**Hand-over: measuring machine for car bodies, after the visit to a contract body shop**

The customer builds and corrects bare car bodies. They want a measuring machine with two travelling columns, one on each side of the body, each reaching in with a horizontal arm. We expect to sell 40 a year.

What they need:
- Each arm travels 7000 mm along the body, 1600 mm across and 2400 mm up, starting 400 mm above the floor. The two arms must meet over the middle. Every travel runs at 500 mm/s.
- Points good to 0.1 mm anywhere in reach.
- The probe turns itself toward the sides, ends and roof. It uses their M8 probe thread, or carries a 0.5 kg sensor whose centre is up to 100 mm from its mount.
- Body and fixture weigh up to 2.5 t.

Where it goes:
- The bay is 10 m long and 9 m wide, with 3.8 m under the crane. The slab can be cut 300 mm deep and takes 20 t of machine.
- People walk across the bay all day, so nothing fixed beside the body may stand more than 3 mm above the floor.
- There is welding dust, and the air goes from 18 to 26 °C.
- Supply is 230 V, 3 kW.

People work beside the arms. An arm must stop when it touches someone, and must not fall if the power fails or any one part of its lifting gear breaks. Their own fitters will service it with hand tools.

Price aim: 350,000 dollars installed, without software.

On our side: we are machine builders who buy in castings. Our portal mill takes 12 x 4 m, and our laser stops at 25 mm steel.

# The design

**Reaching a whole body under 3.8 m**

The customer wants horizontal arms on columns, and the height under the crane bears that out. A gantry with a vertical quill is stiffer than an arm. But a quill that works up to 2800 mm and has 2400 mm of stroke needs at least 5200 mm of height, and the crane leaves 3800. Horizontal rams on columns stay at 3400.

Each ram's head runs from 540 to 2140 mm from its column's middle. The columns stand 2090 mm from the plate's middle, so the strokes overlap by 100. The second side is the first turned half round, and every made piece serves both. That halves the patterns and tools, which the price needs.

**A runway people can walk over**

Raised rails would be cheaper to install, but people cross here. I sink each runway in a 270 mm pit and cover it with 8 mm steel treads. Two 32 mm slots remain, through which 25 mm steel shoulders carry the column with 3.5 mm to spare on each side. A 50 mm dust belt closes each slot, and rollers on the carriage lift it over the shoulder. It stands 1 mm proud and laps the slot by 9 mm a side; a 40 mm slot would leave only 5. At its service openings the inner tread's edge is 306 mm from the pit's wall, where an 8 mm steel lip carries it. If only 300 mm of the lip's length helps, a 1000 N person gives 1000 x 306 / (300 x 8² / 6) = 96 MPa, and the S235 lip yields at 235.

Air bearings would run more smoothly, but they want clean ground ways and cost more than bought profile rails with wipers. I use size 35 rails, 620 mm apart, on a ribbed cast iron beam that sits on 18 levelling wedges. Three runners carry the column, two inside and one outside, because three points can't rock. About 690 kg travels. At 500 mm/s that is ½ x 690 x 0.5² = 86 J, and a 70 mm polyurethane buffer at each end takes it.

A 40 mm ball screw 7.5 m long would whip at about 90 rpm, and with a 40 mm lead it would have to turn at 750. So I use a rack. A servo with a 5:1 planetary head drives a 2:1 toothed belt and a 40 mm pinion, so each N m at the motor gives 5 x 2 / 0.02 = 500 N before losses. At 500 mm/s the motor turns at 2390 rpm, under its 3000. Apart from the small pulley's bore, the same belt stage and pinion shaft serve all three linear axes:

- X: 690 kg at 1 m/s² takes 690 N. I rate it at 900 N, which is 1.8 N m of the motor's 2.4.
- Z: rated 400 N, 0.8 of 1.3 N m.
- Y: rated 100 N, 0.2 of 0.64 N m.

The pinion has 0.18 mm of backlash, so the motor can't be the measure. Each linear axis has its own steel tape scale and a 0.1 µm read head.

The fixture plate between the runways is 2896 x 7000 x 200 mm. Solid iron would weigh 2.896 x 7 x 0.2 x 7200 = 29 t, against 20 t allowed for everything. I cast it with a 35 mm skin over ribs, on 21 jacks. It stays in one piece, as the mill takes it and a joint would cross the reference face. Plate and beams get 12 mm of stock, since sand castings this long can be several millimetres out. They are rough-milled, stress-relieved, finished and ground.

**Holding the arm up**

Carriage and ram weigh about 90 kg, or 883 N. The Z motor gives 650 N continuously, so it couldn't hold them alone, and a larger one would leave the arm hanging on one brake. A steel weight of about 88 kg therefore runs inside the column on two 4 mm ropes. If a rope breaks, the other carries the 883 N, a ninth of the 8 kN or so that breaks it. If the belt breaks, the weight still balances the arm. If the sheave goes, the motor's brake holds 2.2 x 500 = 1100 N.

The column is a welded S235 box, deep at the foot where bending is greatest. At 80 a year it needs no pattern. Welding will bow it, so the face carries 2.5 mm of stock and is milled and ground after stress relief. The 24.5 mm foot also needs stock, which takes it past the laser, so it is plasma-cut. Sheet covers stand 45 mm off the box's side and rear walls to keep draughts from the steel.

**A two-metre overhang**

At full reach the head is 1965 mm beyond the nearest runner. The ram is an aluminium extrusion, 100 x 110 mm, with a second moment of about 5.4 million mm⁴. Adding the 0.5 kg sensor lowers its end by 5 x 1965³ / (3 x 69,000 x 5.4 million) = 0.03 mm. The bare extrusion's own weight bends it by 0.088 x 1965⁴ / (8 x 69,000 x 5.4 million) = 0.4 mm. Rails, rack and head add to that, but all of it repeats and can be mapped. The same section in steel would weigh 61 kg instead of 21, and the balance weight would grow with it. Carbon fibre would droop less but works against the price. Eighty rams use 188 m of section a year, enough for a die.

The column tilts too. Drawing 40 kg of ram through 1600 mm changes the moment by 628 N m. With about 95 million mm⁴ at mid-height and the carriage at the top, the tilt is 628,000 x 2685 / (210,000 x 95 million) = 0.000085, or 0.18 mm at the head. That exceeds the tolerance, so the errors must be mapped over the whole volume.

**Turning the probe**

Two equal cartridges turn the probe, one about the ram and one across it, 180° each way. Each has a gear motor, a 4:1 spur stage and a spring-applied tooth lock with 2.5° steps. The lock fixes the angle, so gear backlash doesn't enter the reading. A sensor centred 100 mm from its seat is √(129² + 68²) = 146 mm from the ram's axis: 0.72 N m. The head's own imbalance, mostly the probe holder's, adds about 0.27 N m in line with the 68 mm offset. The worst is then √(0.63² + (0.33 + 0.27)²) = 0.87 N m, against 1 N m rated. Capsule slip rings pass the leads, so nothing twists.

Motor cables run in energy chains on X and Z, and thin cables loop on to the ram. The 60 mm chain radius is 7.5 diameters of the 8 mm cables.

**Making and assembling**

Deck and Z carriage are sand-cast aluminium. Foot shrouds, skirts and hoods are thermoformed ABS, and the column cap is rotationally moulded; these volumes don't pay for injection tools. The ram's end cap is printed in nylon powder. Rails, racks, servos, scales, locks and chains are bought.

Beam and rails go in first, then runners, shoulders and the X drive, the pit frame and its chain. The middle treads, deck, dust belts and side treads follow. The column is set over two dowels, the weight is lowered in from above, and saddle, arm and covers finish it. For service, the foot shroud slides off in halves, the inner treads over the X drive, 40 kg each, lift out once the dust belt is loosened, and hatches open on the Z and Y belts.

**Against the brief**

- Travels and speed: travels met. The drives reach 500 mm/s, but speed is missed while anyone is in reach. As people cross all day, the customer must be asked whether a slower speed will do then. The arms' lengthways ranges are offset by 340 mm, so both share 6660 mm. With the 300 mm extension pointing down at the lowest Z, the ball would be 27 mm below the floor, so the control limits Z there. It also keeps the rams apart in the overlap.
- 0.1 mm: missed while the shop's temperature swings. A runner error grows fourfold at the head, as the inner runners are only 460 mm apart and the head is 1830 mm out. Iron 7 m long grows 0.08 mm per degree, and the sensor reads air, not iron. Over the shop's 8 °C the growth is 0.6 mm, so beams, columns, rams and the car body, which grows too, need temperature sensors for the control to correct by. How many, and where, has to be worked out, and so has the way for their leads: the ram's cable loop and its board have no place free. What then remains, after mapping, is to be tested.
- Probe turning, M8 thread and the sensor's weight: met by calculation. Only a probe line and ground reach the mount, so a sensor that needs power needs its own supply.
- 2.5 t on the plate: met for strength. A sixth of it on one 30 mm rib between jacks gives 4090 x 1220 / 4 / (30 x 200² / 6) = 6 MPa, where even the weakest grey iron breaks at 100. The rib bends about 0.07 mm; flatness under load is to be tested.
- Bay: met, at 9.0 m long, 8.13 m wide with both rams back, 3.4 m high and 270 mm deep.
- Mass: met, at about 17.9 t: 8.5 t of plate, 5.1 t of beams and 4.3 t of everything else. If the castings come out a tenth heavy, it is 19.3 t of the 20.
- Walkable floor: met on the treads, with the belts 1 mm proud, but missed at the slots. The belts won't carry a narrow heel or wheel, and a heel in a slot means a fall. So they must be stiffened crosswise. A belt that does this within the 3 mm allowed, and still bends round the 36 mm rollers, has to be worked out. Whether it then carries a heel is to be tested.
- Dust: belts and wipers, to be tested.
- Supply: met; at full speed and rated force the six linear axes need 2 x (900 + 400 + 100) x 0.5 = 1400 W. Even with a third lost on the way that is 2100 W, and the 24 V side adds 2 x 48 W. Peak force on all six at full speed would take 2900 W before losses, so the control doesn't let them peak together.
- No falling arm: missed in part. At rest the arm holds if power, a rope or the sheave fails. With a broken belt about 25 N would stay unbalanced, so the first arm is weighed and the weights are cut to match it, at 2 N a millimetre. As the arm is the heavier, they come out about 12 mm longer than drawn, and the column has 25 mm of room below them. Whether friction holds the rest, such as a sensor's 5 N, is to be tested, as is braking from full speed with belt or balance lost. Z also needs a second, spring-applied brake that grips a rail: with the sheave gone the motor's brake has only 1100 - 883 = 217 N to stop a fall, and with the belt broken none. The second brake's force, its place on the saddle and its release have to be worked out.
- Stopping on contact: missed in part. The contact strips cover only the ram's front. Elsewhere only the motors' current limits act, and X and Z can still push with 1400 and 1200 N. Every side of arm and column that can meet someone must sense touch, at no cost in travel. From full speed X needs at least 86 / 1400 = 0.06 m to stop, but a pad on the ram's back has only 28 mm to the carriage, so scanners on the columns must slow the axes, while anyone is in reach, until a touch can't injure. What senses the touch on each side, where the scanners look from and which speed is safe have to be worked out.
- Service with hand tools: to be tested with the customer's fitters.
- Price: not costed. Parts, castings and installation have to be priced against the 350,000 dollars before release. Shared sides, one belt stage for three axes, bought rails and low-cost moulding tools serve it.

**Slots and arms that can still hurt**

The model that follows doesn't have the stiffened belts, the second Z brake, the further touch sensing, the scanners or the temperature sensors for iron and body. All of them hold up its release.

design.py (build123d, millimetres) builds the pieces and their assembly, and ends with product, the parts list, where each made piece names the folder of its shop programs. Its other words: bodies: what moves as one, the first standing still; joins: how the copies of a body hold; joints: a tree, each at 0 in the pose drawn; couples: gears, screws, belts and cables; cables: drawn only; order: each copy with the way it comes from, and how far; show: about six seconds of the product at work; stands: false if it is held, hung or bolted down; mounted: what a wall, door or bench holds; bends: pressed aside as the other moves; carries: the load of its use; yearly: how many are made in a year; spec: the ratings, loads, sizes and flows of such a product; drives: what moves each axis; tools: tool points with their payload; tolerances: datums, sizes and fits that matter, by piece. Part 1 of 5:

FILE: design.py
"""Duplex horizontal-arm measuring machine for car bodies, sunk flush into the shop floor.

The two sides are alike; the right one is the left one turned half round. In a side's own frames x points to the
plate, y along the runway to the column's back, and z = 0 is the shop floor, which lies PIT above the pit's floor.
"""

import math
from contextlib import contextmanager
from dataclasses import dataclass, replace

from build123d import *


# Travels
X_TRAVEL, Y_TRAVEL, Z_TRAVEL = 7000, 1600, 2400
Z_MID = 1600  # ram axis above the shop floor at mid-travel
Y_MID = 1340  # head from the column's middle at mid-travel: the two strokes overlap by 100
POSE = {"left": dict(turn=0, x=-198, z=10, y=-24, a=90, extension=300),  # x, y, z in rack teeth from mid-travel
        "right": dict(turn=180, x=329, z=-33, y=96, a=-90, extension=200)}

# Fixture plate and fixture
PIT = 270  # depth of the pit
PLATE_W, PLATE_L, PLATE_GAP = 2900, 7000, 2
PLATE_H, PLATE_SKIN, PLATE_RIB, PLATE_CELLS = 200, 35, 38, (5, 13)  # ribbed underside
DRAFT = 1.5  # on castings
LEAD = math.tan(math.radians(DRAFT))
IRON_STOCK = 12  # on the machined faces of the plate and the beams
JACKS = [(x, y) for x in (-1220, 0, 1220) for y in (-3230, -2040, -1020, 0, 1020, 2040, 3230)]
JACK_COVER_D, JACK_COVER_T, JACK_RECESS, JACK_BOSS_D, JACK_BOSS_H, JACK_M = 80, 8, 81, 130, 15, 24
STRIP_X, STRIP_W, STRIP_L, STRIP_T = 540, 380, 4640, 30
POST_YS, POST_D, POST_H, POST_PIN = (-1800, -820, 1500), 100, 400, 20
POST_FOOT, POST_FOOT_T = 220, 20

# Car body: station y, half width, waist, half width and height of the roof's edge, crown
CAR_FLOOR = STRIP_T + POST_FOOT_T + POST_H
CAR_ROWS = [(-2150, 330, 600, 250, 625, 635), (-2110, 520, 680, 400, 720, 740), (-2040, 690, 750, 540, 800, 830),
            (-1930, 810, 810, 640, 860, 900), (-1750, 870, 880, 700, 935, 985), (-1420, 900, 990, 720, 1050, 1100),
            (-1060, 900, 1090, 730, 1140, 1185), (-850, 895, 1140, 720, 1215, 1280), (-550, 890, 1175, 630, 1370, 1425),
            (-230, 890, 1200, 560, 1490, 1545), (150, 890, 1230, 550, 1580, 1635), (550, 895, 1260, 550, 1605, 1660),
            (950, 900, 1285, 555, 1560, 1620), (1300, 900, 1290, 590, 1450, 1510), (1600, 880, 1270, 630, 1335, 1375),
            (1900, 830, 1200, 630, 1255, 1285), (2070, 740, 1130, 560, 1185, 1210), (2150, 560, 1000, 420, 1050, 1070)]
CAR_WALL, CAR_AXLES, CAR_ARCH_R, CAR_ARCH_Z = 14, (-1420, 1250), 375, 520

# Runway
SIDE_X, RUN_SHIFT = 2090, 395  # the runway's middle from the plate's middle
RUN_L, RUN_PARTS, RUN_OUT = 8200, 4, 400
RUN_IN = SIDE_X - PLATE_W / 2
GAUGE, SLOT, TREAD_T, SEAM = 310, 32, 8, 1  # GAUGE: each slot and rail from the runway's middle
PART_L = RUN_L / RUN_PARTS
PART_YS = [(k - (RUN_PARTS - 1) / 2) * PART_L for k in range(RUN_PARTS)]
BEAM_L, BEAM_OUT, BEAM_IN, BEAM_BOX, BEAM_WALL, BEAM_BAYS = 8100, 365, 410, 210, 25, 16
BEAM_Z, LEDGE_Z, RACK_LEDGE_X = -230, -185, 351  # underside, rail seats, and where the rack's ledge begins
BOX_FOOT = BEAM_BOX + LEAD * (-TREAD_T - LEDGE_Z - IRON_STOCK)  # where the box meets the ledges as cast
BOX_LAND, RELIEF = 7, (10, 4)  # what stays of the cast ledge beside the box, and the grinding wheel's reliefs
WEDGE, WEDGE_X, WEDGE_PITCH, WEDGE_PAIRS = (150, 75), 245, 990, 9
CHANNEL_LIP, OUTER_T, INNER_T, INNER_FOOT, END_T, END_FOOT = 350, 8, 8, 450, 5, 50  # pit frame
END_FOOT_W, END_LIFT, END_RELIEF = 640, 15, 6  # the end plate's foot, its edge above the pit's floor, and the reliefs beside the foot
WALL_HOLE, WALL_HOLE_Z = 14, -70  # for the anchors in the pit's wall
WELL_L, WELL_X, WELL_PITCH = 600, 575, 880  # openings under the inner tread plates, to the X drive and the cables
TROUGH_X, TROUGH_W, TROUGH_H, TROUGH_L, TROUGH_T = 517, 120, 50, 2030, 1.5
BOX, BOX_ENTRY = (60, 120, 60), (72, 12, 16)  # the connector box, and the sealed cable entries at its two ends
BAND_W, BAND_T, CLAMP, CLAMP_Z = 50, 1, (56, 30, 4), -45
END_Y = RUN_L / 2 + BAND_T  # the end plate's inner face; the dust belts turn down in front of it

# Profile rails by size, as in the makers' catalogues
RAILS = {35: dict(w=34, h=29, waist=25, pitch=80, hole=9, head=14, sink=12, top=55, gap=7.5, wide=70, long=112.4, steel=80, holes=50, m=8, deep=12),
         25: dict(w=23, h=22, waist=16.6, pitch=60, hole=7, head=11, sink=9, top=40, gap=5.5, wide=48, long=84, steel=58, holes=35, m=6, deep=8),
         15: dict(w=15, h=15, waist=11, pitch=60, hole=4.5, head=7.5, sink=5.3, top=28, gap=4.3, wide=34, long=61.4, steel=39.4, holes=26, m=4, deep=5)}
RAIL_L = {35: 1920, 25: 2910, 15: 2140}  # the runners stay on them with the buffers pressed in
X_RAIL_PARTS = 4  # lengths that are butted together along the beam

# Rack, pinion and belt stage, the same on all linear axes; a drive's z is the pinion's axis, its rack lies at -y
MODULE, PINION_TEETH, PINION_W, PINION_NECK, BACKLASH = 2, 20, 20, 10, 0.18
PINION_R, TOOTH = MODULE * PINION_TEETH / 2, math.pi * MODULE
RACK_H, RACK_W, RACK_FLANGE, RACK_FLANGE_H, RACK_SINK, RACK_PITCH, RACK_SLOT = 24, 18, 13, 12, 5.5, 250, 5
RACK_TEETH = {"X": 1190, "Z": 416, "Y": 320}
RACK_DROP, RACK_AT = RACK_H - MODULE + PINION_R, PINION_NECK + PINION_W / 2
FLANGE_AT = RACK_AT + (RACK_W + RACK_FLANGE) / 2  # the limit switches trip where the rack's flange ends, 5 to 9 past the travel
DRIVE_T, DRIVE_WEB, DRIVE_BOSS, DRIVE_BORE = 36, 10, 25, 31
BEARINGS = {6003: (17, 35, 10), 6802: (15, 24, 5)}
BELT_PITCH, BELT_TEETH, BELT_W, BIG_TEETH, SMALL_TEETH, BELT_SPAN = 5, 96, 25, 48, 24, 148.77  # AT5
PULLEY_Z, PULLEY_W, PULLEY_BORE, KEY_W, KEY_L, KEY_SINK = -38, 30, 15, 5, 20, 3  # key DIN 6885
MOTOR_ANGLE = {"X": 13.6, "Y": 13.6, "Z": 65}
FLANGE_60, FLANGE_80 = dict(side=60, circle=70, pilot=50, shaft=14, m=5), dict(side=80, circle=90, pilot=70, shaft=19, m=6)
MOTORS = {"X": dict(FLANGE_80, long=235, sun=12, rotor=(40, 50)),  # rotor: diameter and length of its magnets
          "Z": dict(FLANGE_60, long=230, sun=10, rotor=(30, 50)),
          "Y": dict(FLANGE_60, long=175, sun=10, rotor=(30, 25))}
GEARBOX, SUN_Z, SUN_L, ROTOR_Z, AIR_GAP = 5, 20, 20, 85, 0.5  # the planetary head's ratio, its sun, and where the magnets begin
KEYS = {14: (5, 2), 15: (5, 2), 19: (6, 2.5)}  # DIN 6885, by shaft: width, and how far it stands out
TENSION = 2  # the motor slides this far each way to tighten the belt
END_WASHERS, COVER_WASHERS = {5: (5.5, 18, 2), 6: (6.6, 22, 2)}, {5: (5.3, 15, 1.2), 6: (6.4, 18, 1.6)}  # DIN 440, ISO 7093
SCALE, READ_HEAD, SWITCH_L, SWITCH_GAP = (8, 0.3), (36, 14, 27), 55, 1  # the switches' range of 4 bridges the screw slots in the rack's flange
HEAD_TOP = 28  # the read head's seat above the scale's seat

# End stops. Their buffers (diameter, height, stud) take a run at full speed: 86 J on X, 22 J on Z and 6 J on Y
STOPS = {"X": dict(wide=104, thick=50, high=135, post=38, ear=20, r=10.5, at=110, holes=78, m=12, screw=40, buffer=(70, 70, 12)),
         "Z": dict(wide=84, thick=24, high=65, post=38, ear=20, r=6.5, at=50, holes=64, m=8, screw=35, buffer=(50, 50, 8)),
         "Y": dict(wide=44, thick=20, high=50, post=17, ear=10, r=3.5, at=41, holes=33, m=5, screw=20, buffer=(25, 25, 6))}
OVERRUN = 10  # from the end of travel to the buffer

# Energy chains: link height and width, the same inside, pitch, number of links, and the end brackets' length, screws and hole spacing
CHAINS = {"X": dict(high=35, wide=73, inside=(25, 57), pitch=46, links=83, end=40, m=6, holes=44),
          "Z": dict(high=23, wide=48, inside=(18, 37), pitch=31, links=48, end=30, m=4, holes=28)}
CHAIN_R, CHAIN_GRIP, CHAIN_GAP = 60, 6, 1  # to the links' middle, the strain relief in each end bracket, and the washers under the moving one
X_CHAIN_Y, X_CHAIN_Z = 400, INNER_T - PIT + TROUGH_T  # the X chain's fixed end, on the trough's floor
CARRY_D, CARRY_FLANGE, CARRY_L, CARRY_GAP, CARRY_LEAD, CARRY_YS = 36, 60, 90, 80, 2, (-625, 400)  # the rollers under its upper run, and their holes in a channel
Z_CHAIN_X, Z_CHAIN_Z = 38, -30  # the Z chain's fixed leg, and its moving end from the ram's axis; at mid-travel the two ends hang level
GUIDE_W, GUIDE_Y, GUIDE_R, GUIDE_PLAY, GUIDE_Z = 210, -100, 5, 2, (200, 3170)  # the channel that the Z chain hangs in
GUIDE_LIP, GUIDE_LIP_Z = 62, (230, 1560)  # its lip, from the lowest bend to the fixed end
TIE, TIE_ZS = (1.3, 4.8), (260, 660, 1060, 1460)  # cable ties on the run that rises to the Z chain

# X carriage, about its middle
SHOULDER_L, SHOULDER_WEB, SHOULDER_TOP, RUNNER_Y, PAD_T = 580, 25, 50, 230, 16
SHOULDER_Z = LEDGE_Z + RAILS[35]["top"] + PAD_T
ARCH_W, ARCH_Z, X_PINION_Y, X_PINION_Z = 236, -25, -11 * TOOTH, -100
RACK_Z = X_PINION_Z - RACK_DROP
X_SCALE_X, SENSOR_PLATE = 358, (82, 30, 4)
DECK_L, DECK_Z, DECK_TOP, DECK_PAD, DECK_SKIN, DECK_END = 920, 6, 86, 90.5, 24, 280
DECK_HALF, DECK_REBATE = GAUGE - SHOULDER_WEB / 2, GAUGE - BAND_W / 2 - 2
DECK_NOTCH = (220, 294, 350)  # the cables' way up: its x, and its y from and to
DECK_CLAMPS = [(x, y) for x in (-240, 240) for y in (-280, -110, 30, 170)]  # holes that hold the casting for milling
ROLLER_D, ROLLER_L, HIGH_ROLLER, LOW_ROLLER = 36, 60, (372, 38), (445, 21)
FOOT_W, FOOT_L, FOOT_H, FOOT_GAP, FOOT_SLOPE, FOOT_T = 712, 996, 190, 6, 68, 4
SKIRT, SKIRT_H, SKIRT_FLAT, SKIRT_T, SKIRT_TIP = (45, 595, 193, 420), 33, 50, 3, 12  # y from and to, z from and to

# Column; y = 0 is the front edge of its side covers
COLUMN_Y = -280  # from the carriage's middle
COLUMN_W, COLUMN_DEEP, LEAN, COVER_T, COVER_Z, COVER_TOP = 320, 630, 6, 2, 192, 3172
FRONT_Y, FRONT_EDGE, FRONT_FACET, SIDE_EDGE, SIDE_RETURN = -107, -33, 52, 3, 20
REAR_SEAMS = (880, 1960)
STAND = 45  # air gap between column and covers
FLANGE, FLANGE_T = (350, -20, 610), 24.5  # width, y from and to
COLUMN_Z, COLUMN_TOP = DECK_PAD + FLANGE_T, 3200
FACE_Y, FACE_W, FACE_T, WALL_T, TOP_FRAME, TOP_T = 30, 310, 15.5, 5, (250, 5, 275), 12
WALL_X = COLUMN_W / 2 - COVER_T - STAND
FACE_STOCK, FACE_LANDS = 2.5, (30, 5)  # it is milled off the welded column, but for a land under the seam at each end
SHAFT_Y = FACE_Y + FACE_T
Z_RAIL_X, Z_SCALE_X, Z_RUNNER_ZS = 90, 135, (-90, 260)
WEIGHT, WEIGHT_GAP, WEIGHT_MID = (200, 130, 440), 8, 1400  # WEIGHT_MID: its underside at mid-travel
WHEEL_D, WHEEL_W, WHEEL_PIN, WHEEL_NOTCH, WHEEL_END = 40, 15, (8, 16, 6), (24, 34, 70), 60
BLADE, BLADE_LAP, WHEEL_BLOCK = (30, 1.5, 170), 60, (30, 22, 40)
PRELOAD = 1  # the wall bends each blade back so far; the blade is drawn straight, with its wheel in the wall
SHEAVE_D, SHEAVE_W, SHEAVE_Z, ROPE_D, ROPE_X, SPACER_L, SHEAVE_POST = 140, 92, 3292, 4, 36, 4, (16, 8, 224, 15)
CAP_W, CAP_T, CAP_R, CAP_EDGE, CAP_TRIM = 334, 4, 22, 10, 13
CAP_SIDE = [(-115, 3170), (326, 3170), (305, 3400), (-148, 3400), (-158, 3260)]
AIR_SENSOR, AIR_SENSOR_AT = (70, 110, 42), (272, 3080)

# Z carriage; z = 0 is the ram's axis
CARRIAGE = (-290, 240, -140, 310)  # x from and to, z from and to
SADDLE_Y, SADDLE_T = FACE_Y - RAILS[25]["top"], 20
TUB_Y, TUB_FACE = SADDLE_Y - SADDLE_T, -207
TUB_WALL, TUB_FLOOR, TUB_PAD, TUB_PAD_SIZE = 7, 12, 15, (444, 128)
MID_X, MID_Z = (CARRIAGE[0] + CARRIAGE[1]) / 2, (CARRIAGE[2] + CARRIAGE[3]) / 2
Z_PINION_X, Z_PINION_Z, Z_SWITCH = -163, 150, 100
Y_RUNNER, Y_RAIL_Z, Y_SCALE_Z, Y_HEAD_X = 200, 40, -20, -140
HOOD, HOOD_DEEP, HOOD_SLOPE, HOOD_T, POST_L = (-245, 230, 125, 302), 103, 45, 3, 100
TRAY_Y, TRAY_Z, TRAY_LIP, TRAY_BACK = -357, -155, -85, -104
BOARD, BOARD_HOLES, BOARD_T = (110, 76), (100, 66), 1.6
SENSORS = ("scale 1", "high 1", "low 1", "scale 2", "high 2", "low 2")
NODE_SOCKETS = {"bus in": (22, 29), "bus out": (-22, 29), "head": (10, -29), "sense 1": (-8, -29), "sense 2": (-22, -29),
                **{name: (44, 19 - 8.5 * k) for k, name in enumerate(SENSORS)}}
HOOD_BOARD, HOOD_PORT = (-70, 205), (150, 205)
CABLE_WINDOW = (100, 215, -45, 25)  # in the saddle, where the cables pass behind the front cover's edge
Y_LOOP_Y, Y_LOOP_Z, LANE = -274, 108, 11  # the Y cable loop, and the cables' spacing in all loops
GROMMET_W, GROMMET_LIP, ANCHOR_T = 14, 2, 4
HATCH_W, HATCH_CUTTER, HATCH_RUN, HATCH_DEEP, HATCH_COVER = 60, 80, 52, 22, (156, 76)  # the belt hatches are cut with a side mill
HOOD_NOTCH = (MID_X + 60, 24, 88)  # its x, width and depth

# Ram, about the crossing of the head's axes
RAM_W, RAM_H, RAM_CHAMFER, RAM_FROM, RAM_TO = 100, 110, 12, -152, -2505
RAM_WALL, RAM_BACK, RAM_GUSSET = 5, 10, 20
RAM_Y = TUB_FACE - RAILS[15]["top"] - RAM_W / 2
RAM_MID = MID_X - Y_MID  # the middle of its rails and rack
RAM_SLOT = (-1330, 100, 36)  # the cables' way into its bore: x, length, width
FASCIA_FROM, FASCIA_TO, FASCIA_H, FASCIA_OUT, FASCIA_T = -1290, -2330, 150, 14, 2.5
GUARD_Z, GUARD = -25, (10, 22)
END_CAP_L, END_CAP_T, END_CAP_END = 200, 3, 5
NOSE_T, NOSE_SPIGOT = 12, 12

# Head; a cartridge's z is its axis, and z = 0 the end of its housing
HEAD_D, HEAD_BORE, A_AT, WRIST_W, PROBE_OFFSET = 80, 72, -60, 80, 68
CARRIER_LIP, CARRIER_FLOOR, CARRIER_WEB, CARRIER_END, CARRIER_HUB, CARRIER_ROOM, CARRIER_BORE = 3, -5, -13, -25, 33, 66, 21
SPINDLE_D, SPINDLE_FROM, SPINDLE_FACE, SPINDLE_PILOT, SPINDLE_BORE, SPINDLE_END = 76, 3.5, 9.5, 20, 7, -48.5
HEAD_MODULE, WHEEL_TEETH, HEAD_PINION_TEETH, GEAR_W, WHEEL_BORE, HEAD_BACKLASH = 0.5, 80, 20, 5, 18, 0.03
HEAD_MOTOR_X, HEAD_MOTOR_Z, HEAD_MOTOR = -HEAD_MODULE * (WHEEL_TEETH + HEAD_PINION_TEETH) / 2, -8, (16, 52, 3)
LOCK_L, LOCK_DISC, NUT_T, MAGNET, HEAD_BOARD, HEAD_STAND = 12, 3, 4, (10, 18, 4), (68, 21), 30
SHAFT_FLAT, LOCK_FLAT = 1, 5.2  # from the axis: the flats that turn the pinion and the lock's rotor
CLOCK = 45  # a cartridge is turned so far in its housing, to keep its motor out of the cable's way
HEAD_SOCKETS = {"in": (0, 20), "out": (0, -20), "motor": (-22, 15), "lock": (-22, -15)}
SLIP_D, SLIP_L, SLIP_FLANGE, SLIP_CIRCLE, SLIP_STUB, SLIP_LEAD = 12.4, 14, (24, 2), 18, (5, 6), 9  # capsule slip ring; its fixed lead leaves so far up
SPIDER_T, SPIDER_ARM, SPIDER_BORE, COUPLING = 2, 7, 10, (4, 13, 6)  # the coupling hose's bore and length, and how deep it sits in the spindle
HOLDER_D, HOLDER_L, HOLDER_SEAT, EXTENSION_D, PROBE, STYLUS_L = 64, 34, 29, 20, (25, 45), 50
CONTACT_END = -20  # the back of the probe's contact, under the holder's seat
POWER_D, RAM_CABLE_D, LEAD_D, LINK_D, WIRE_D = 8, 5, 3, 2.2, 0.9  # cables
LOOPS = {"X": (POWER_D, 5, LANE), "Z": (POWER_D, 3, LANE), "Y": (RAM_CABLE_D, 3, LANE)}  # the cables' diameter, number and spacing
LUG_T, LUG_L = 2, 28  # earth lug
PLAY = 0.04  # on the diameter of spigots
TIGHT = 0.06  # on the diameter of the head wheel's press fit
SEAT_FIT, JOURNAL_FIT = 0.01, 0.005  # on the diameter of bearing seats (M7) and journals (k5)
SHEET_BREAK, PLATE_BREAK = 0.3, 0.5  # chamfers on the cut edges that a hand meets
RIM_GAP = 0.5  # under the trimmed rim of a thermoformed cover
SKIRT_OVER = 0.07  # the shallow skirt is hardly drawn, and stays a little over its nominal wall

# Metric threads: pitch, clearance hole, cap head, key; button head and its height
THREAD = {2: (0.4, 2.4, 3.8, 1.5), 3: (0.5, 3.4, 5.5, 2.5), 4: (0.7, 4.5, 7, 3), 5: (0.8, 5.5, 8.5, 4), 6: (1, 6.6, 10, 5),
          8: (1.25, 9, 13, 6), 12: (1.75, 13.5, 18, 10), 16: (2, 17.5, 24, 14), 24: (3, 26, 36, 19)}
BUTTON = {3: (5.7, 1.65), 4: (7.6, 2.2), 5: (9.5, 2.75), 6: (10.5, 3.3)}
DOWEL_D, DOWEL_L, DOWEL_IN, DOWEL_SEAT = 10, 40, 16, 9.98  # tight in the deck (P7), and a close fit in what they locate (H7)

X, Y, Z = Vector(1, 0, 0), Vector(0, 1, 0), Vector(0, 0, 1)
UP, DOWN = (Align.CENTER, Align.CENTER, Align.MIN), (Align.CENTER, Align.CENTER, Align.MAX)
CAP, DOME, SUNK, STUD = "Cap screw", "Button screw", "Countersunk screw", "Standoff"


# ---------------------------------------------------------------- frames and fastenings

def frame(origin, z, x=None):
    return Plane(origin=origin, z_dir=z, x_dir=x).location


def spots(normal, points):
    return [frame(p, normal) for p in points]


def row(count, pitch):
    return [(k - (count - 1) / 2) * pitch for k in range(count)]


def polar(radius, angle):
    return radius * math.cos(math.radians(angle)), radius * math.sin(math.radians(angle))


@dataclass
class Fix:
    """A set of like screws. Each place lies on the tapped face and looks toward the head; grip is what the screw clamps."""
    kind: str
    m: int
    length: float
    grip: float
    places: list

    def at(self, *frames):
        return replace(self, places=[f * p for f in frames for p in self.places])

    def lifted(self, by):
        return [p * Pos(0, 0, by) for p in self.places]

    def topped(self, grip, length=8, kind=DOME):
        """The screws that go into these standoffs."""
        return Fix(kind, self.m, length, grip, self.lifted(self.length))


def rail_fix(size, length):
    r = RAILS[size]
    return Fix(CAP, r["m"], length, r["h"] - r["sink"], [Pos(x, 0, 0) for x in row(int((RAIL_L[size] - 20) // r["pitch"]) + 1, r["pitch"])])


def runner_fix(size, length, grip):
    r = RAILS[size]
    return Fix(CAP, r["m"], length, grip, [Pos(x, y, r["top"]) for x in row(2, r["holes"]) for y in row(2, r["holes"])])


def rack_fix(axis):
    span = RACK_TEETH[axis] * TOOTH - 80
    count = round(span / RACK_PITCH) + 1
    return Fix(CAP, 5, 16, RACK_FLANGE_H - RACK_SINK, spots(Y, [(x, 0, FLANGE_AT - RACK_AT) for x in row(count, span // (count - 1))]))


def motor_place(axis):
    return Pos(*polar(BELT_SPAN, MOTOR_ANGLE[axis]), DRIVE_WEB - DRIVE_T)


def motor_fix(axis):
    return Fix(DOME, MOTORS[axis]["m"], 20, DRIVE_WEB, spots(-Z, [polar(MOTORS[axis]["circle"] / 2, a) for a in (45, 135, 225, 315)]))


def pulley_fix(m):
    return Fix(CAP, m, {5: 12, 6: 16}[m], END_WASHERS[m][2] + 0.5, [frame((0, 0, PULLEY_Z - PULLEY_W + 0.5), -Z)])


def stop_fix(axis):
    s = STOPS[axis]
    return Fix(CAP, s["m"], s["screw"], s["ear"], [Pos(x, 0, 0) for x in row(2, s["holes"])])


def stop_reach(axis, travel, carriage):
    """From mid-travel to the middle of a stop, for a carriage of that length."""
    return (travel + carriage + STOPS[axis]["thick"]) / 2 + OVERRUN + STOPS[axis]["buffer"][1]


def cable_clamp_fix(axis):
    d, count, pitch = LOOPS[axis]
    return Fix(CAP, 4, {"X": 20, "Y": 16}[axis], d + 6, [Pos(x, 0, 0) for x in row(2, (count - 1) * pitch + d + 10)])


def chain_fix(axis, under=0):
    """The screws of a chain's end bracket; under is the sheet between it and the tapped face."""
    c = CHAINS[axis]
    return Fix(DOME, c["m"], c["m"] + 6, (c["high"] - c["inside"][0]) / 2 + under, [Pos(2 - c["end"] / 2, y, -under) for y in row(2, c["holes"])])


def chain_bend(axis, at):
    """From a chain's fixed end to the middle of its bend, with the moving end so far along."""
    return (CHAINS[axis]["links"] * CHAINS[axis]["pitch"] - math.pi * CHAIN_R + at) / 2


RACK_PLACE = Pos(0, -RACK_DROP, RACK_AT)  # in a drive's frame
READ_SPOTS = [Pos(x, 0, 0) for x in row(2, 20)]

# In the plate's frame
STRIPS = [Pos(x, 0, 0) for x in (-STRIP_X, STRIP_X)]
STRIP_FIX = Fix(SUNK, 12, 50, STRIP_T, [Pos(x, y, 0) for x in row(2, 200) for y in row(4, 1400)])
POSTS = [Pos(0, y, STRIP_T) for y in POST_YS]
FOOT_FIX = Fix(CAP, 12, 45, POST_FOOT_T, [Pos(x, y, 0) for x in row(2, 170) for y in row(2, 170)])
POST_FIX = Fix(SUNK, 12, 45, POST_FOOT_T, spots(-Z, [(x, 0, POST_FOOT_T) for x in row(2, 56)]))

# In the runway's frame
PARTS = [Pos(0, y, 0) for y in PART_YS]
WEDGES = [Pos(x, y, BEAM_Z) for x in (-WEDGE_X, WEDGE_X) for y in row(WEDGE_PAIRS, WEDGE_PITCH)]
WEDGE_FIX = Fix(CAP, 16, 70, LEDGE_Z - BEAM_Z, WEDGES)
X_RAILS = [frame((x, 0, LEDGE_Z), Z, Y) for x in (-GAUGE, GAUGE)]
X_DRIVE_X = GAUGE + SHOULDER_WEB / 2 + DRIVE_T
X_RAIL_ROWS = [line * Pos(x, 0, 0) for line in X_RAILS for x in row(X_RAIL_PARTS, RAIL_L[35])]
X_RACK = frame((X_DRIVE_X, 0, X_PINION_Z), X, Y) * RACK_PLACE
X_STOPS = [Location((-GAUGE, s * stop_reach("X", X_TRAVEL, SHOULDER_L), LEDGE_Z), (0, 0, 90 - s * 90)) for s in (1, -1)]
TREADS = {"Middle": (SLOT / 2 - GAUGE, GAUGE - SLOT / 2), "Inner": (GAUGE + SLOT / 2, RUN_IN), "Outer": (-RUN_OUT, -GAUGE - SLOT / 2)}
TREAD_FIX = {"Middle": Fix(SUNK, 8, 25, TREAD_T, [Pos(x, y, -TREAD_T) for x in row(2, 300) for y in row(2, 1640)]),
             "Inner": Fix(SUNK, 8, 16, TREAD_T, [Pos(x, y, -TREAD_T) for x in (380, 590) for y in row(2, 1640)]),
             "Outer": Fix(SUNK, 8, 16, TREAD_T, [Pos(-366, y, -TREAD_T) for y in row(3, 820)])}
ENDS = [Pos(0, 0, 0), Pos(RUN_IN - RUN_OUT, 0, 0) * Rot(0, 0, 180)]
CLAMPS = [frame((x, s * END_Y, CLAMP_Z), -s * Y, X) for s in (1, -1) for x in (-GAUGE, GAUGE)]
CLAMP_FIX = Fix(DOME, 5, 10, BAND_T + CLAMP[2], [Pos(x, 0, 0) for x in row(2, 26)])
TROUGHS = [Pos(TROUGH_X, y, INNER_T - PIT) for y in PART_YS]
TROUGH_FIX = Fix(DOME, 6, 8, TROUGH_T, [Pos(x, y, 0) for y in row(2, 1800) for x in row(2, 92)])
BOX_PLACE = TROUGHS[0] * Pos(0, -WELL_PITCH / 2, 0)  # under the first opening, beyond the X chain's reach
BOX_FIX = replace(TROUGH_FIX, places=[Pos(x, 0, 0) for x in row(2, 78)])
X_CHAIN = frame((TROUGH_X, X_CHAIN_Y, X_CHAIN_Z), Z, Y)
X_CHAIN_FIX = chain_fix("X", TROUGH_T).at(X_CHAIN)
CARRY_STAND = RUN_IN - INNER_T - TROUGH_X - CARRY_L / 2
CARRY_POSTS = Fix(STUD, 8, CARRY_STAND, CARRY_STAND - INNER_T, spots(-X, [(RUN_IN - INNER_T, y, X_CHAIN_Z + 2 * CHAIN_R - CARRY_D / 2) for y in CARRY_YS]))  # in a part's frame
EARTH_FIX = Fix(CAP, 6, 8, LUG_T, [Pos(0, 0, 0)])
BEAM_EARTH = frame((BEAM_IN + (RACK_Z - LEDGE_Z) * LEAD, BOX_PLACE.position.Y - 325, LEDGE_Z), (1, 0, LEAD), Y)

# In the X carriage's frame; the outer shoulder is drawn where the inner one stands, and turned half round
OUTER = Rot(0, 0, 180)
INNER_RUNNERS = [Pos(0, y, 0) * X_RAILS[1] for y in (-RUNNER_Y, RUNNER_Y)]
X_RUNNER_FIX = runner_fix(35, 25, PAD_T)
PAD_FIX = Fix(CAP, 8, 20, PAD_T - 9, spots(-Z, [(x, 0, SHOULDER_Z - LEDGE_Z) for x in row(3, 26)]))
DECK_FIX = Fix(CAP, 12, 45, SHOULDER_WEB, spots(X, [(DECK_HALF, y, 28) for y in row(6, 100)]))
DECK_DOWELS = spots(X, [(DECK_HALF, y, 28) for y in row(2, 400)])
X_DRIVE = frame((X_DRIVE_X, X_PINION_Y, X_PINION_Z), X, Y)
X_DRIVE_FIX = Fix(CAP, 8, 25, DRIVE_WEB, [Pos(x, y, -DRIVE_T) for x in (-64, 202) for y in (8, 60)])
SENSOR_PLATES = [Pos(GAUGE + SHOULDER_WEB / 2 + 2 + SENSOR_PLATE[0] / 2, y, SHOULDER_Z) for y in (-RUNNER_Y, RUNNER_Y)]
SENSOR_X = SENSOR_PLATES[0].position.X
SENSOR_FIX = Fix(CAP, 4, 10, SENSOR_PLATE[2], [Pos(GAUGE + 27 - SENSOR_X, y, 0) for y in row(2, 16)])
X_HEAD = Location((X_SCALE_X - SENSOR_X, 0, 0), (0, 0, 90))  # this and X_SWITCH in a sensor plate's frame
X_HEAD_FIX = Fix(CAP, 3, 10, SENSOR_PLATE[2], READ_SPOTS).at(X_HEAD)
X_SWITCH = Pos(X_DRIVE_X + FLANGE_AT - SENSOR_X, 0, SENSOR_PLATE[2])
ARM_T, ARM_ROOT, ARM_END, ARM_WINDOW = 6, (248, 288), 470, (58, 379, 416)  # the arm that holds the X chain's moving end
ARM_Z = X_CHAIN_Z + 2 * CHAIN_R + CHAINS["X"]["high"] + CHAIN_GAP
ARM_CHAIN = frame((TROUGH_X, ARM_END, ARM_Z), -Z, Y)
ARM_FIX = Fix(CAP, 6, 16, ARM_T, spots(X, [(GAUGE + SHOULDER_WEB / 2, sum(ARM_ROOT) / 2 + y, -58) for y in row(2, 20)]))
X_CLAMP, ARM_EARTH = Pos(TROUGH_X, ARM_WINDOW[1] - 11, ARM_Z + ARM_T), frame((TROUGH_X + 2 * LANE, ARM_ROOT[0] + 14, ARM_Z + ARM_T), Z, Y)
ROLLERS = [frame((s * DECK_END, t * y, z), s * X) for s in (1, -1) for t in (1, -1) for y, z in (HIGH_ROLLER, LOW_ROLLER)]
ROLLER_FIX = Fix("Shoulder screw", 8, 13, 0, ROLLERS)
SHROUD_POSTS = Fix(STUD, 6, POST_L, POST_L - 10, [Pos(s * x, y, DECK_TOP) for s in (1, -1) for x, y in ((240, -380), (240, 410), (60, 410))])
FOOT_BOARD = Location((238, 90, DECK_TOP), (0, 0, 90))
BOARD_FIX = Fix(STUD, 3, 10, 4, [Pos(x, y, 0) for x in row(2, BOARD_HOLES[0]) for y in row(2, BOARD_HOLES[1])])
COLUMN = Pos(0, COLUMN_Y, 0)


def rear(z):
    """The y of the column's leaning back at that height."""
    return COLUMN_DEEP - (z - COVER_Z) * math.tan(math.radians(LEAN))


# In the column's frame
FLANGE_FIX = Fix(CAP, 16, 50, FLANGE_T, [Pos(x, y, DECK_PAD) for x in row(2, 294) for y in (80, 240, 400, 560)])
FLANGE_DOWELS = [Pos(-147, 160, DECK_PAD), Pos(147, 480, DECK_PAD)]
Z_RAILS = [frame((x, FACE_Y, Z_MID + MID_Z), -Y, Z) for x in (-Z_RAIL_X, Z_RAIL_X)]
Z_DRIVE = frame((Z_PINION_X, FACE_Y - RACK_DROP, Z_PINION_Z), X, Z)  # in the Z carriage's frame
Z_RACK = Pos(0, 0, Z_MID) * Z_DRIVE * RACK_PLACE
Z_STOPS = [frame((0, FACE_Y, Z_MID + MID_Z + s * stop_reach("Z", Z_TRAVEL, CARRIAGE[3] - CARRIAGE[2])), -Y, s * X) for s in (1, -1)]
FRONT_STAND, FRONT_POST_ZS = FACE_Y - FRONT_Y - COVER_T, (212, 3156)  # the posts stand beyond the saddle's reach
FRONT_POSTS = Fix(STUD, 6, FRONT_STAND, FRONT_STAND - 10, spots(-Y, [(x, FACE_Y, z) for x in row(2, 124) for z in FRONT_POST_ZS]))
GUIDE_STAND = FACE_Y - GUIDE_Y - COVER_T
GUIDE_POSTS = Fix(STUD, 6, GUIDE_STAND, GUIDE_STAND - 10, spots(-Y, [(x, FACE_Y, z) for x in row(2, 168) for z in FRONT_POST_ZS]))
Z_LOOP_Y = GUIDE_Y + COVER_T + GUIDE_PLAY + CHAINS["Z"]["wide"] / 2
Z_CHAIN = frame((Z_CHAIN_X + CHAINS["Z"]["high"] / 2, Z_LOOP_Y, Z_MID + Z_CHAIN_Z), -X, -Z)
Z_SEAT_Z = Z_CHAIN_Z - chain_fix("Z").places[0].position.X  # the screws of both its ends, from the ram's axis at mid-travel
Z_BRACKET = frame((Z_CHAIN.position.X, GUIDE_Y + COVER_T, Z_MID + Z_SEAT_Z), Y, Z)
TIES = [Pos(GUIDE_W / 2, Z_LOOP_Y, z) for z in TIE_ZS]
TIE_HALF, RISE_X = LANE + POWER_D / 2, GUIDE_W / 2 - COVER_T - POWER_D / 2
SIDE_SPOTS = [(y, z) for z in (620, 1450, 2280, 2980) for y in (80, round(rear(z)) - 90)]
SKIRT_SPOTS = [(110, 222), (520, 222)]
CAP_SPOTS = [(y, 3185) for y in (80, 240)]


def side_posts(points, hands=(1, -1), long=STAND):
    return Fix(STUD, 5, long, long - 8, [frame((s * WALL_X, y, z), s * X) for s in hands for y, z in points])


CAP_POSTS = side_posts(CAP_SPOTS, long=CAP_W / 2 - CAP_T - WALL_X)
REAR = Location((0, COLUMN_DEEP, COVER_Z), (LEAN - 90, 0, 180))  # on the back's skin: z out of it, y up along it
REAR_ENDS = [round((z - COVER_Z) / math.cos(math.radians(LEAN))) for z in (COVER_Z, *REAR_SEAMS, COVER_TOP)]
REAR_PANELS = dict(zip(("Lower", "Middle", "Upper"), zip(REAR_ENDS, REAR_ENDS[1:])))
REAR_POSTS = {k: Fix(STUD, 5, STAND, STAND - 8, [Pos(x, y, -COVER_T - STAND) for x in row(2, 160) for y in (a + 90, b - 90)])
              for k, (a, b) in REAR_PANELS.items()}
AIR_PLACE = frame((-COLUMN_W / 2, *AIR_SENSOR_AT), -X, Y)
AIR_FIX = Fix(DOME, 4, 10, COVER_T, spots(-Z, [(0, y, 0) for y in row(2, 80)]))
ROPE_Y = SADDLE_Y - SADDLE_T / 2
SHEAVE = frame((0, ROPE_Y + SHEAVE_D / 2, SHEAVE_Z), X, Y)
SHEAVE_POSTS = [Pos(s * (SHEAVE_W / 2 + SPACER_L + SHEAVE_POST[0] / 2), 0, COLUMN_TOP + TOP_T) for s in (1, -1)]
SHEAVE_FIX = Fix(CAP, 8, 25, SHEAVE_POST[3], [Pos(0, y, 0) for y in (19, 213)])
AXLE_LOCK = Pos(0, SHEAVE.position.Y, SHEAVE_Z - COLUMN_TOP - TOP_T + 20)  # the top of a sheave post, in its frame
WEIGHT_Y = SHAFT_Y + WEIGHT_GAP + WEIGHT[1] / 2
PARTITION_Y = 2 * WEIGHT_Y - SHAFT_Y

# In the counterweight's frame
WHEEL_IN = WHEEL_D / 2 - WEIGHT_GAP
REAR_WHEELS = [frame((s * (WEIGHT[0] / 2 - WHEEL_NOTCH[0]), WEIGHT[1] / 2 - WHEEL_IN, z), s * X)
               for s, z in ((1, WHEEL_END), (-1, WHEEL_END), (-1, WEIGHT[2] - WHEEL_END))]
SIDE_WHEELS = spots(Y, [(WHEEL_IN - WEIGHT[0] / 2, WEIGHT[1] / 2 - WHEEL_NOTCH[0], z) for z in (WHEEL_END + 85, WEIGHT[2] - WHEEL_END - 85)])
WHEEL_FIX = Fix("Shoulder screw", WHEEL_PIN[2], 11, 0, [Pos(0, 0, 0)])
BLADES = [Pos(0, -WEIGHT[1] / 2, WEIGHT[2] - BLADE_LAP), Location((WEIGHT[0] / 2, 15, WEIGHT[2] - BLADE_LAP), (0, 0, 90))]
BLADE_FIX = Fix(DOME, 5, 10, BLADE[1], spots(-Y, [(0, 0, z) for z in (15, 45)]))  # this and the next two in a blade's frame
BLOCK_FIX = Fix(DOME, 5, 10, BLADE[1], spots(-Y, [(0, 0, BLADE[2] - WHEEL_BLOCK[2] / 2 + z) for z in row(2, 24)]))
BLOCK_WHEEL = frame((WHEEL_BLOCK[0] / 2, WHEEL_IN - PRELOAD, BLADE[2] - WHEEL_BLOCK[2] / 2), X)
WEIGHT_ROPES = Fix("Rope end", 6, 16, 0, [Pos(x, ROPE_Y + SHEAVE_D - WEIGHT_Y, WEIGHT[2]) for x in (-ROPE_X, ROPE_X)])

# In the Z carriage's frame
Z_RUNNERS = [frame((x, FACE_Y, z), -Y, Z) for z in Z_RUNNER_ZS for x in (-Z_RAIL_X, Z_RAIL_X)]
Z_RUNNER_FIX = runner_fix(25, 20, SADDLE_T - 6.5).at(*Z_RUNNERS)
SADDLE_ROPES = replace(WEIGHT_ROPES, places=[Pos(x, ROPE_Y, CARRIAGE[3]) for x in (-ROPE_X, ROPE_X)])
Z_FEET = Z_DRIVE.position.Y - TUB_Y  # the y of the Z drive plate's feet, in its frame
Z_DRIVE_FIX = Fix(CAP, 8, 35, SADDLE_T, spots(-Y, [(x, Z_FEET, -DRIVE_T / 2) for x in row(2, 136)]))
Z_HEAD = frame((Z_SCALE_X, FACE_Y - HEAD_TOP, Z_PINION_Z), -Y, Z)
Z_SPACER = RAILS[25]["top"] - HEAD_TOP
Z_HEAD_FIX = Fix(CAP, 3, 35, Z_SPACER + SADDLE_T - 3.5, READ_SPOTS)
Z_SWITCHES = spots(-Y, [(Z_PINION_X + FLANGE_AT, TUB_Y, Z_PINION_Z + z) for z in (-Z_SWITCH, Z_SWITCH)])
TUB_FIX = Fix(CAP, 8, 35, SADDLE_T, spots(Y, [(x, TUB_Y, z) for x in (CARRIAGE[0] + 16, CARRIAGE[1] - 16) for z in (CARRIAGE[2] + 16, CARRIAGE[3] - 16)]))
GUARD_POSTS = Fix(STUD, 6, STAND, STAND - 10, spots(Y, [(-215, SADDLE_Y, z) for z in (-80, 260)]))
Z_ANCHOR = frame((Z_CHAIN_X - 2 * CHAIN_R - CHAINS["Z"]["high"] / 2 - CHAIN_GAP, TUB_Y, Z_SEAT_Z), -Y, Z)
Y_ANCHOR = frame((MID_X, TUB_FACE, Y_LOOP_Z), -Y, -Z)
ANCHOR_FIX = Fix(DOME, 4, 10, ANCHOR_T, [Pos(0, y, 0) for y in (22, 36)])
BRACKET_FIX = replace(ANCHOR_FIX, grip=COVER_T, places=spots(-Z, [p.position for p in ANCHOR_FIX.places]))  # through the guide, into the bracket's foot
Z_ANCHOR_REACH, Z_BRACKET_REACH = TUB_Y - Z_LOOP_Y, Z_LOOP_Y - GUIDE_Y - COVER_T
Y_RUNNERS = [frame((MID_X + x, TUB_FACE - RAILS[15]["top"], z), Y, X) for x in (Y_RUNNER, -Y_RUNNER) for z in (-Y_RAIL_Z, Y_RAIL_Z)]
Y_RUNNER_FIX = runner_fix(15, 18, TUB_PAD - 1.5).at(*Y_RUNNERS)
Y_DRIVE = Pos(MID_X, TUB_FACE - RAILS[15]["top"] + RACK_DROP, -RACK_AT)
Y_FEET = TUB_FACE + TUB_PAD - Y_DRIVE.position.Y  # the y of the Y drive plate's feet, in its frame
Y_DRIVE_FIX = Fix(CAP, 6, 25, TUB_PAD, spots(-Y, [(x, Y_FEET, z) for x in (60, 88) for z in (-9, -25)]))
Y_HEAD = frame((Y_HEAD_X, TUB_FACE, Y_SCALE_Z), Y, X)
Y_HEAD_FIX = Fix(CAP, 3, 20, TUB_PAD, READ_SPOTS)
Y_SWITCHES = spots(Y, [(MID_X + x, TUB_FACE + TUB_PAD, FLANGE_AT - RACK_AT) for x in (-Y_RUNNER, Y_RUNNER)])
HOOD_POSTS = Fix(STUD, 6, POST_L, POST_L - 10, spots(-Y, [(x, TUB_FACE, z) for x in (-200, 190) for z in (160, 232)]))
HOOD_BOARD_PLACE = frame((HOOD_BOARD[0], TUB_FACE, HOOD_BOARD[1]), -Y, X)
TRAY_FIX = Fix(DOME, 5, 10, COVER_T, spots(-Y, [(MID_X + x, TUB_FACE, -116) for x in row(3, 190)]))
HATCHES = [frame((CARRIAGE[0], TUB_FACE, 195), (-1, LEAD, 0), Z) * Pos(0, 60, 0),  # on the drafted walls, over the Z and the Y motor's pulley
           frame((120, TUB_FACE, CARRIAGE[2]), (0, LEAD, -1), -X) * Pos(0, 49, 0)]
HATCH_CUTS = [Plane(p.position + out * (HATCH_CUTTER / 2 - HATCH_DEEP), out, -Y) for p, out in zip(HATCHES, (-X, -Z))]
HATCH_FIX = Fix(DOME, 4, 10, COVER_T, [Pos(x, 0, 0) for x in row(2, 140)])

# In the ram's frame
Y_RAILS = [frame((RAM_MID, RAM_W / 2, z), Y, X) for z in (-Y_RAIL_Z, Y_RAIL_Z)]
Y_RACK = Pos(RAM_MID, RAM_W / 2, 0)
Y_STOPS = [frame((RAM_MID + s * stop_reach("Y", Y_TRAVEL, CARRIAGE[1] - CARRIAGE[0]), RAM_W / 2, 0), Y, s * Z) for s in (1, -1)]
Y_CLAMP = frame((RAM_SLOT[0] - RAM_SLOT[1] / 2 - 12, Y_LOOP_Y - RAM_Y, RAM_H / 2), Z, Y)
RAM_PORTS = [(y, z) for y in (-37, 38) for z in (-43, 43)]
NOSE_FIX = Fix(CAP, 5, 16, NOSE_T - 5.5, spots(X, [(RAM_FROM, y, z) for y, z in RAM_PORTS]))
END_CAP_FIX = Fix(DOME, 5, 16, END_CAP_END, spots(-X, [(RAM_TO, y, z) for y, z in RAM_PORTS]))
FASCIA_FIX = Fix(SUNK, 4, 10, 4, spots(-Y, [((FASCIA_FROM + FASCIA_TO) / 2 + x, -RAM_W / 2, GUARD_Z) for x in row(4, 300)]))
GUARD_PORTS = spots(-Y, [(FASCIA_FROM + x, -RAM_W / 2, GUARD_Z + 4) for x in row(2, 60)])  # for the guard strips' leads
A_CARTRIDGE = frame((A_AT, 0, 0), X, Z) * Rot(0, 0, -CLOCK)
SLEEVE_L = A_AT - RAM_FROM - NOSE_T


def ring_fix(z):
    """Three screws round a housing, into the spigot inside it."""
    return Fix(SUNK, 3, 10, (HEAD_D - HEAD_BORE) / 2, [frame((*polar(HEAD_BORE / 2, a), z), (*polar(1, a), 0)) for a in (CLOCK - 90, CLOCK, CLOCK + 90)])


# In a cartridge's frame
CARRIER_FIX, SLEEVE_FIX = ring_fix((CARRIER_FLOOR + CARRIER_WEB) / 2), ring_fix(NOSE_SPIGOT / 2 - SLEEVE_L)
SPINDLE_FIX = Fix(SUNK, 3, 12, SPINDLE_FACE - SPINDLE_FROM, spots(-Z, [(*polar(26, a), SPINDLE_FACE) for a in (45, 135, 225, 315)]))
HEAD_MOTOR_PLACE = Pos(HEAD_MOTOR_X, 0, HEAD_MOTOR_Z)
HEAD_MOTOR_FIX = Fix(CAP, 2, 6, CARRIER_FLOOR - HEAD_MOTOR_Z, [Pos(0, y, 0) for y in row(2, 12)])
LOCK_FIX = Fix(CAP, 2, 16, LOCK_L, spots(-Z, [(*polar(14.25, a), CARRIER_END) for a in (0, 120, 240)]))
HEAD_POSTS = Fix(STUD, 3, HEAD_STAND, HEAD_STAND - 6, spots(-Z, [(*polar(29, a), CARRIER_WEB) for a in (0, 120, 240)]))
HEAD_BOARD_PLACE = frame((0, 0, CARRIER_WEB - HEAD_STAND), -Z, X)
SPIDER_POSTS = replace(BOARD_FIX, places=HEAD_POSTS.lifted(HEAD_STAND + BOARD_T))
SPIDER_PLACE = HEAD_BOARD_PLACE * Pos(0, 0, BOARD_T + SPIDER_POSTS.length)
SLIP_PLACE = SPIDER_PLACE * Pos(0, 0, SPIDER_T)
SLIP_FIX = Fix(CAP, 2, 4, SLIP_FLANGE[1], [Pos(*polar(SLIP_CIRCLE / 2, a), 0) for a in (0, 120, 240)])  # in the slip ring's frame
LOCK_END = CARRIER_END - LOCK_L - LOCK_DISC
WRIST_FACE = A_AT + SPINDLE_FACE
B_CARTRIDGE = frame((0, -WRIST_W / 2, 0), -Y, X) * Rot(0, 0, -CLOCK)  # in the wrist's frame


# ---------------------------------------------------------------- features that many pieces have

def drill(places, d, depth):
    with Locations(*places):
        Cylinder(d / 2, depth, align=DOWN, mode=Mode.SUBTRACT)


def turned(profile):
    """The solid that the outline (r, z) sweeps about z."""
    return Solid.revolve(Face(Wire.make_polygon([(r, 0, z) for r, z in profile])), 360, Axis.Z)


def sink(places, profile):
    with Locations(*places):
        add(turned(profile), mode=Mode.SUBTRACT)


def lead_in_bore(place, d, depth):
    sink([place], [(0, 0), (d / 2 + 0.5, 0), (d / 2, -0.5), (d / 2, -depth), (0, -depth)])


def tap(fix, through=None):
    """Tapped holes for these screws: through a wall, or blind, with the thread two pitches and the drill four past the tip."""
    if through:
        return drill(fix.lifted(0.5), fix.m, through + 0.5)
    pitch = THREAD[fix.m][0]
    deep, core = fix.length - fix.grip + 2 * pitch, round(fix.m - pitch, 1) / 2
    end = deep + 2 * pitch
    sink(fix.places, [(0, 0.5), (fix.m / 2, 0.5), (fix.m / 2, -deep), (core, -deep), (core, -end), (0, -end - 0.6 * core)])


def clear(fix, sunk=0.0, d=None):
    """Clearance holes for these screws, countersunk or counterbored as their heads need."""
    r, head = (d or THREAD[fix.m][1]) / 2, THREAD[fix.m][2] / 2 + (0.5 if fix.m < 8 else 1)
    if fix.kind == SUNK:
        head = round(1.12 * fix.m, 2)
        top = [(r, fix.grip - head + r), (head, fix.grip), (head, fix.grip + 1), (0, fix.grip + 1)]
    elif sunk:
        top = [(r, fix.grip), (head, fix.grip), (head, fix.grip + sunk), (0, fix.grip + sunk)]
    else:
        top = [(r, fix.grip), (0, fix.grip)]
    sink(fix.places, [(0, -0.5), (r, -0.5), *top])


def cut_edges(sheet):
    """The straight, square edges along a sheet's outline."""
    normals = {}
    for face in sheet.faces().filter_by(GeomType.PLANE):
        for edge in face.edges():
            normals.setdefault(edge, []).append(face.normal_at())
    return [edge for edge, n in normals.items() if len(n) == 2 and abs(n[0].dot(n[1])) < 0.01 and edge.length > 20]


def break_edges(edges, size):
    """With size 0 they stay square, as the laser leaves them."""
    if size:
        chamfer(edges, size)


def block(x0, x1, y0, y1, z0, z1, mode=Mode.ADD):
    with Locations(((x0 + x1) / 2, (y0 + y1) / 2, (z0 + z1) / 2)):
        Box(abs(x1 - x0), abs(y1 - y0), abs(z1 - z0), mode=mode)

def outline(points, plane=Plane.XY):
    """A sketch through these corners; a third number rounds that corner."""
    with BuildSketch(mode=Mode.PRIVATE) as sketch:
        area = sum(a[0] * b[1] - b[0] * a[1] for a, b in zip(points, [*points[1:], points[0]]))
        Polygon(*[p[:2] for p in (points if area > 0 else points[::-1])], align=None)
        for x, y, r in (p for p in points if len(p) > 2):
            fillet(sketch.vertices().sort_by_distance((x, y, 0))[0], r)
    return plane * sketch.sketch


def corners(x0, x1, y0, y1, r=None):
    return [(x, y, r) if r else (x, y) for x, y in ((x0, y0), (x1, y0), (x1, y1), (x0, y1))]


def both_hands(points):
    """The corners of a symmetric outline from those of its right half."""
    return [*points, *[(-p[0], *p[1:]) for p in points[::-1]]]


def inset(points, by):
    """The line that runs so far to the left of these corners."""
    ways = [(Vector(*b[:2]) - Vector(*a[:2])).normalized() for a, b in zip(points, points[1:])]
    lefts = [Z.cross(w) for w in (ways[0], *ways, ways[-1])]
    return [tuple(Vector(*p[:2]) + (a + b) * (by / (1 + a.dot(b))))[:2] for p, a, b in zip(points, lefts, lefts[1:])]


def bent(points, t, r, plane=Plane.XY):
    """The section of a bent sheet: one face runs through the corners, the metal lies to its left, and r is the inside radius."""
    other, near, far = inset(points, t), [], []
    for k in range(1, len(points) - 1):
        a, b, c = (Vector(*p) for p in points[k - 1:k + 2])
        left = (b - a).cross(c - b).Z > 0
        near.append((*points[k], r + t * left))
        far.append((*other[k], r + t * (not left)))
    return outline([points[0], *near, points[-1], other[-1], *far[::-1], other[0]], plane)


def blister(rim, top, height, radius, wall, trim):
    """The form of a thermoformed shell, from its rim at z = 0 to its top (each x0, x1, y0, y1), less the wall; trim runs on below the rim."""
    slopes = [(b - a) / height for a, b in zip(rim, top)]
    low = [a + way * wall * math.hypot(1, s) - s * trim for a, s, way in zip(rim, slopes, (1, -1, 1, -1))]
    high = [a + s * (height - wall + trim) for a, s in zip(low, slopes)]
    with BuildPart(mode=Mode.PRIVATE) as form:
        extrude(outline([(low[0], -trim), (low[1], -trim), (high[1], height - wall), (high[0], height - wall)], Plane.XZ), 2000, both=True)
        extrude(outline([(low[2], -trim), (low[3], -trim), (high[3], height - wall), (high[2], height - wall)], Plane.YZ), 2000, both=True, mode=Mode.INTERSECT)
        fillet([e for e in form.edges() if e.center().Z > 1], radius - wall)
    return form.part


def gear_outline(module, teeth, backlash, plane):
    """Involute teeth of 20 degrees, the first on +x."""
    pitch, base = module * teeth / 2, module * teeth / 2 * math.cos(math.radians(20))
    root, tip, edges = pitch - 1.25 * module, pitch + module, []
    roll = lambda r: math.tan(math.acos(min(base / r, 1))) - math.acos(min(base / r, 1))
    half = lambda r: math.degrees((math.pi * module / 2 - backlash) / (2 * pitch) + roll(pitch) - roll(r))
    foot = max(base, root)
    for k in range(teeth):
        at = lambda r, way, k=k: Vector(*polar(r, 360 * k / teeth + way * half(r)))
        for way in (-1, 1):
            edges.append(Edge.make_three_point_arc(at(foot, way), at((foot + tip) / 2, way), at(tip, way)))
            edges += [Edge.make_line(at(root, way), at(foot, way))] if foot > root else []
        edges += [Edge.make_three_point_arc(at(tip, -1), at(tip, 0), at(tip, 1)), Edge.make_line(at(root, 1), at(root, -1, k + 1))]
    return plane * Face(Wire(edges))


def bearing_seat(number):
    """The diameter and depth of the bore that this bearing is pressed into."""
    return BEARINGS[number][1] - SEAT_FIT, BEARINGS[number][2]


def socket(z, key, deep):
    extrude(outline([polar(key / math.sqrt(3), a) for a in range(0, 360, 60)], Plane.XY.offset(z)), -deep, mode=Mode.SUBTRACT)


def flatted(d, flat):
    """A circle with a flat so far from its middle, on +x."""
    with BuildSketch(mode=Mode.PRIVATE) as sketch:
        Circle(d / 2)
        split(bisect_by=Plane.YZ.offset(flat), keep=Keep.BOTTOM)
    return sketch.sketch


# ---------------------------------------------------------------- standard and bought parts

def make_screw(kind, m, length):
    _, _, head, key = THREAD[m]
    shank = [(0, -length), (0.42 * m, -length), (m / 2, 0.08 * m - length)]
    with BuildPart() as screw:
        if kind == CAP:  # ISO 4762
            add(turned([*shank, (m / 2, 0), (head / 2, 0), (head / 2, m), (0, m)]))
            socket(m, key, 0.55 * m)
        elif kind == SUNK:  # ISO 10642
            add(turned([*shank, (m / 2, -0.62 * m), (1.12 * m, 0), (0, 0)]))
            socket(0, 0.65 * m, 0.44 * m)
        else:  # ISO 7380
            head, high = BUTTON[m]
            add(turned([*shank, (m / 2, 0), (head / 2, 0), (head / 2, 0.15 * high), (0.42 * head, 0.5 * high), (0.22 * head, high), (0, high)]))
            socket(high, 0.62 * m, 0.6 * high)
    return screw.part


def make_standoff(m, length, stud):
    with BuildPart() as standoff:
        with BuildSketch():
            RegularPolygon({3: 5.5, 5: 8, 6: 10, 8: 13}[m] / 2, 6, major_radius=False)
        extrude(amount=length)
        Cylinder(m / 2, stud, align=DOWN)
        drill([Pos(0, 0, length)], m, 2 * m + 1)
    return standoff.part


def make_shoulder_screw(d, length, m, stud):  # ISO 7379
    with BuildPart() as screw:
        add(turned([(0, -stud), (m / 2, -stud), (m / 2, 0), (d / 2, 0), (d / 2, length), (0.8 * d, length), (0.8 * d, length + 0.7 * d), (0, length + 0.7 * d)]))
        socket(length + 0.7 * d, d / 2, 0.4 * d)
    return screw.part


def make_set_screw(m=6, length=10):  # ISO 4026
    with BuildPart() as screw:
        add(turned([(0, -length), (0.4 * m, -length), (m / 2, 0.1 * m - length), (m / 2, 0), (0, 0)]))
        socket(0, m / 2, m / 2)
    return screw.part
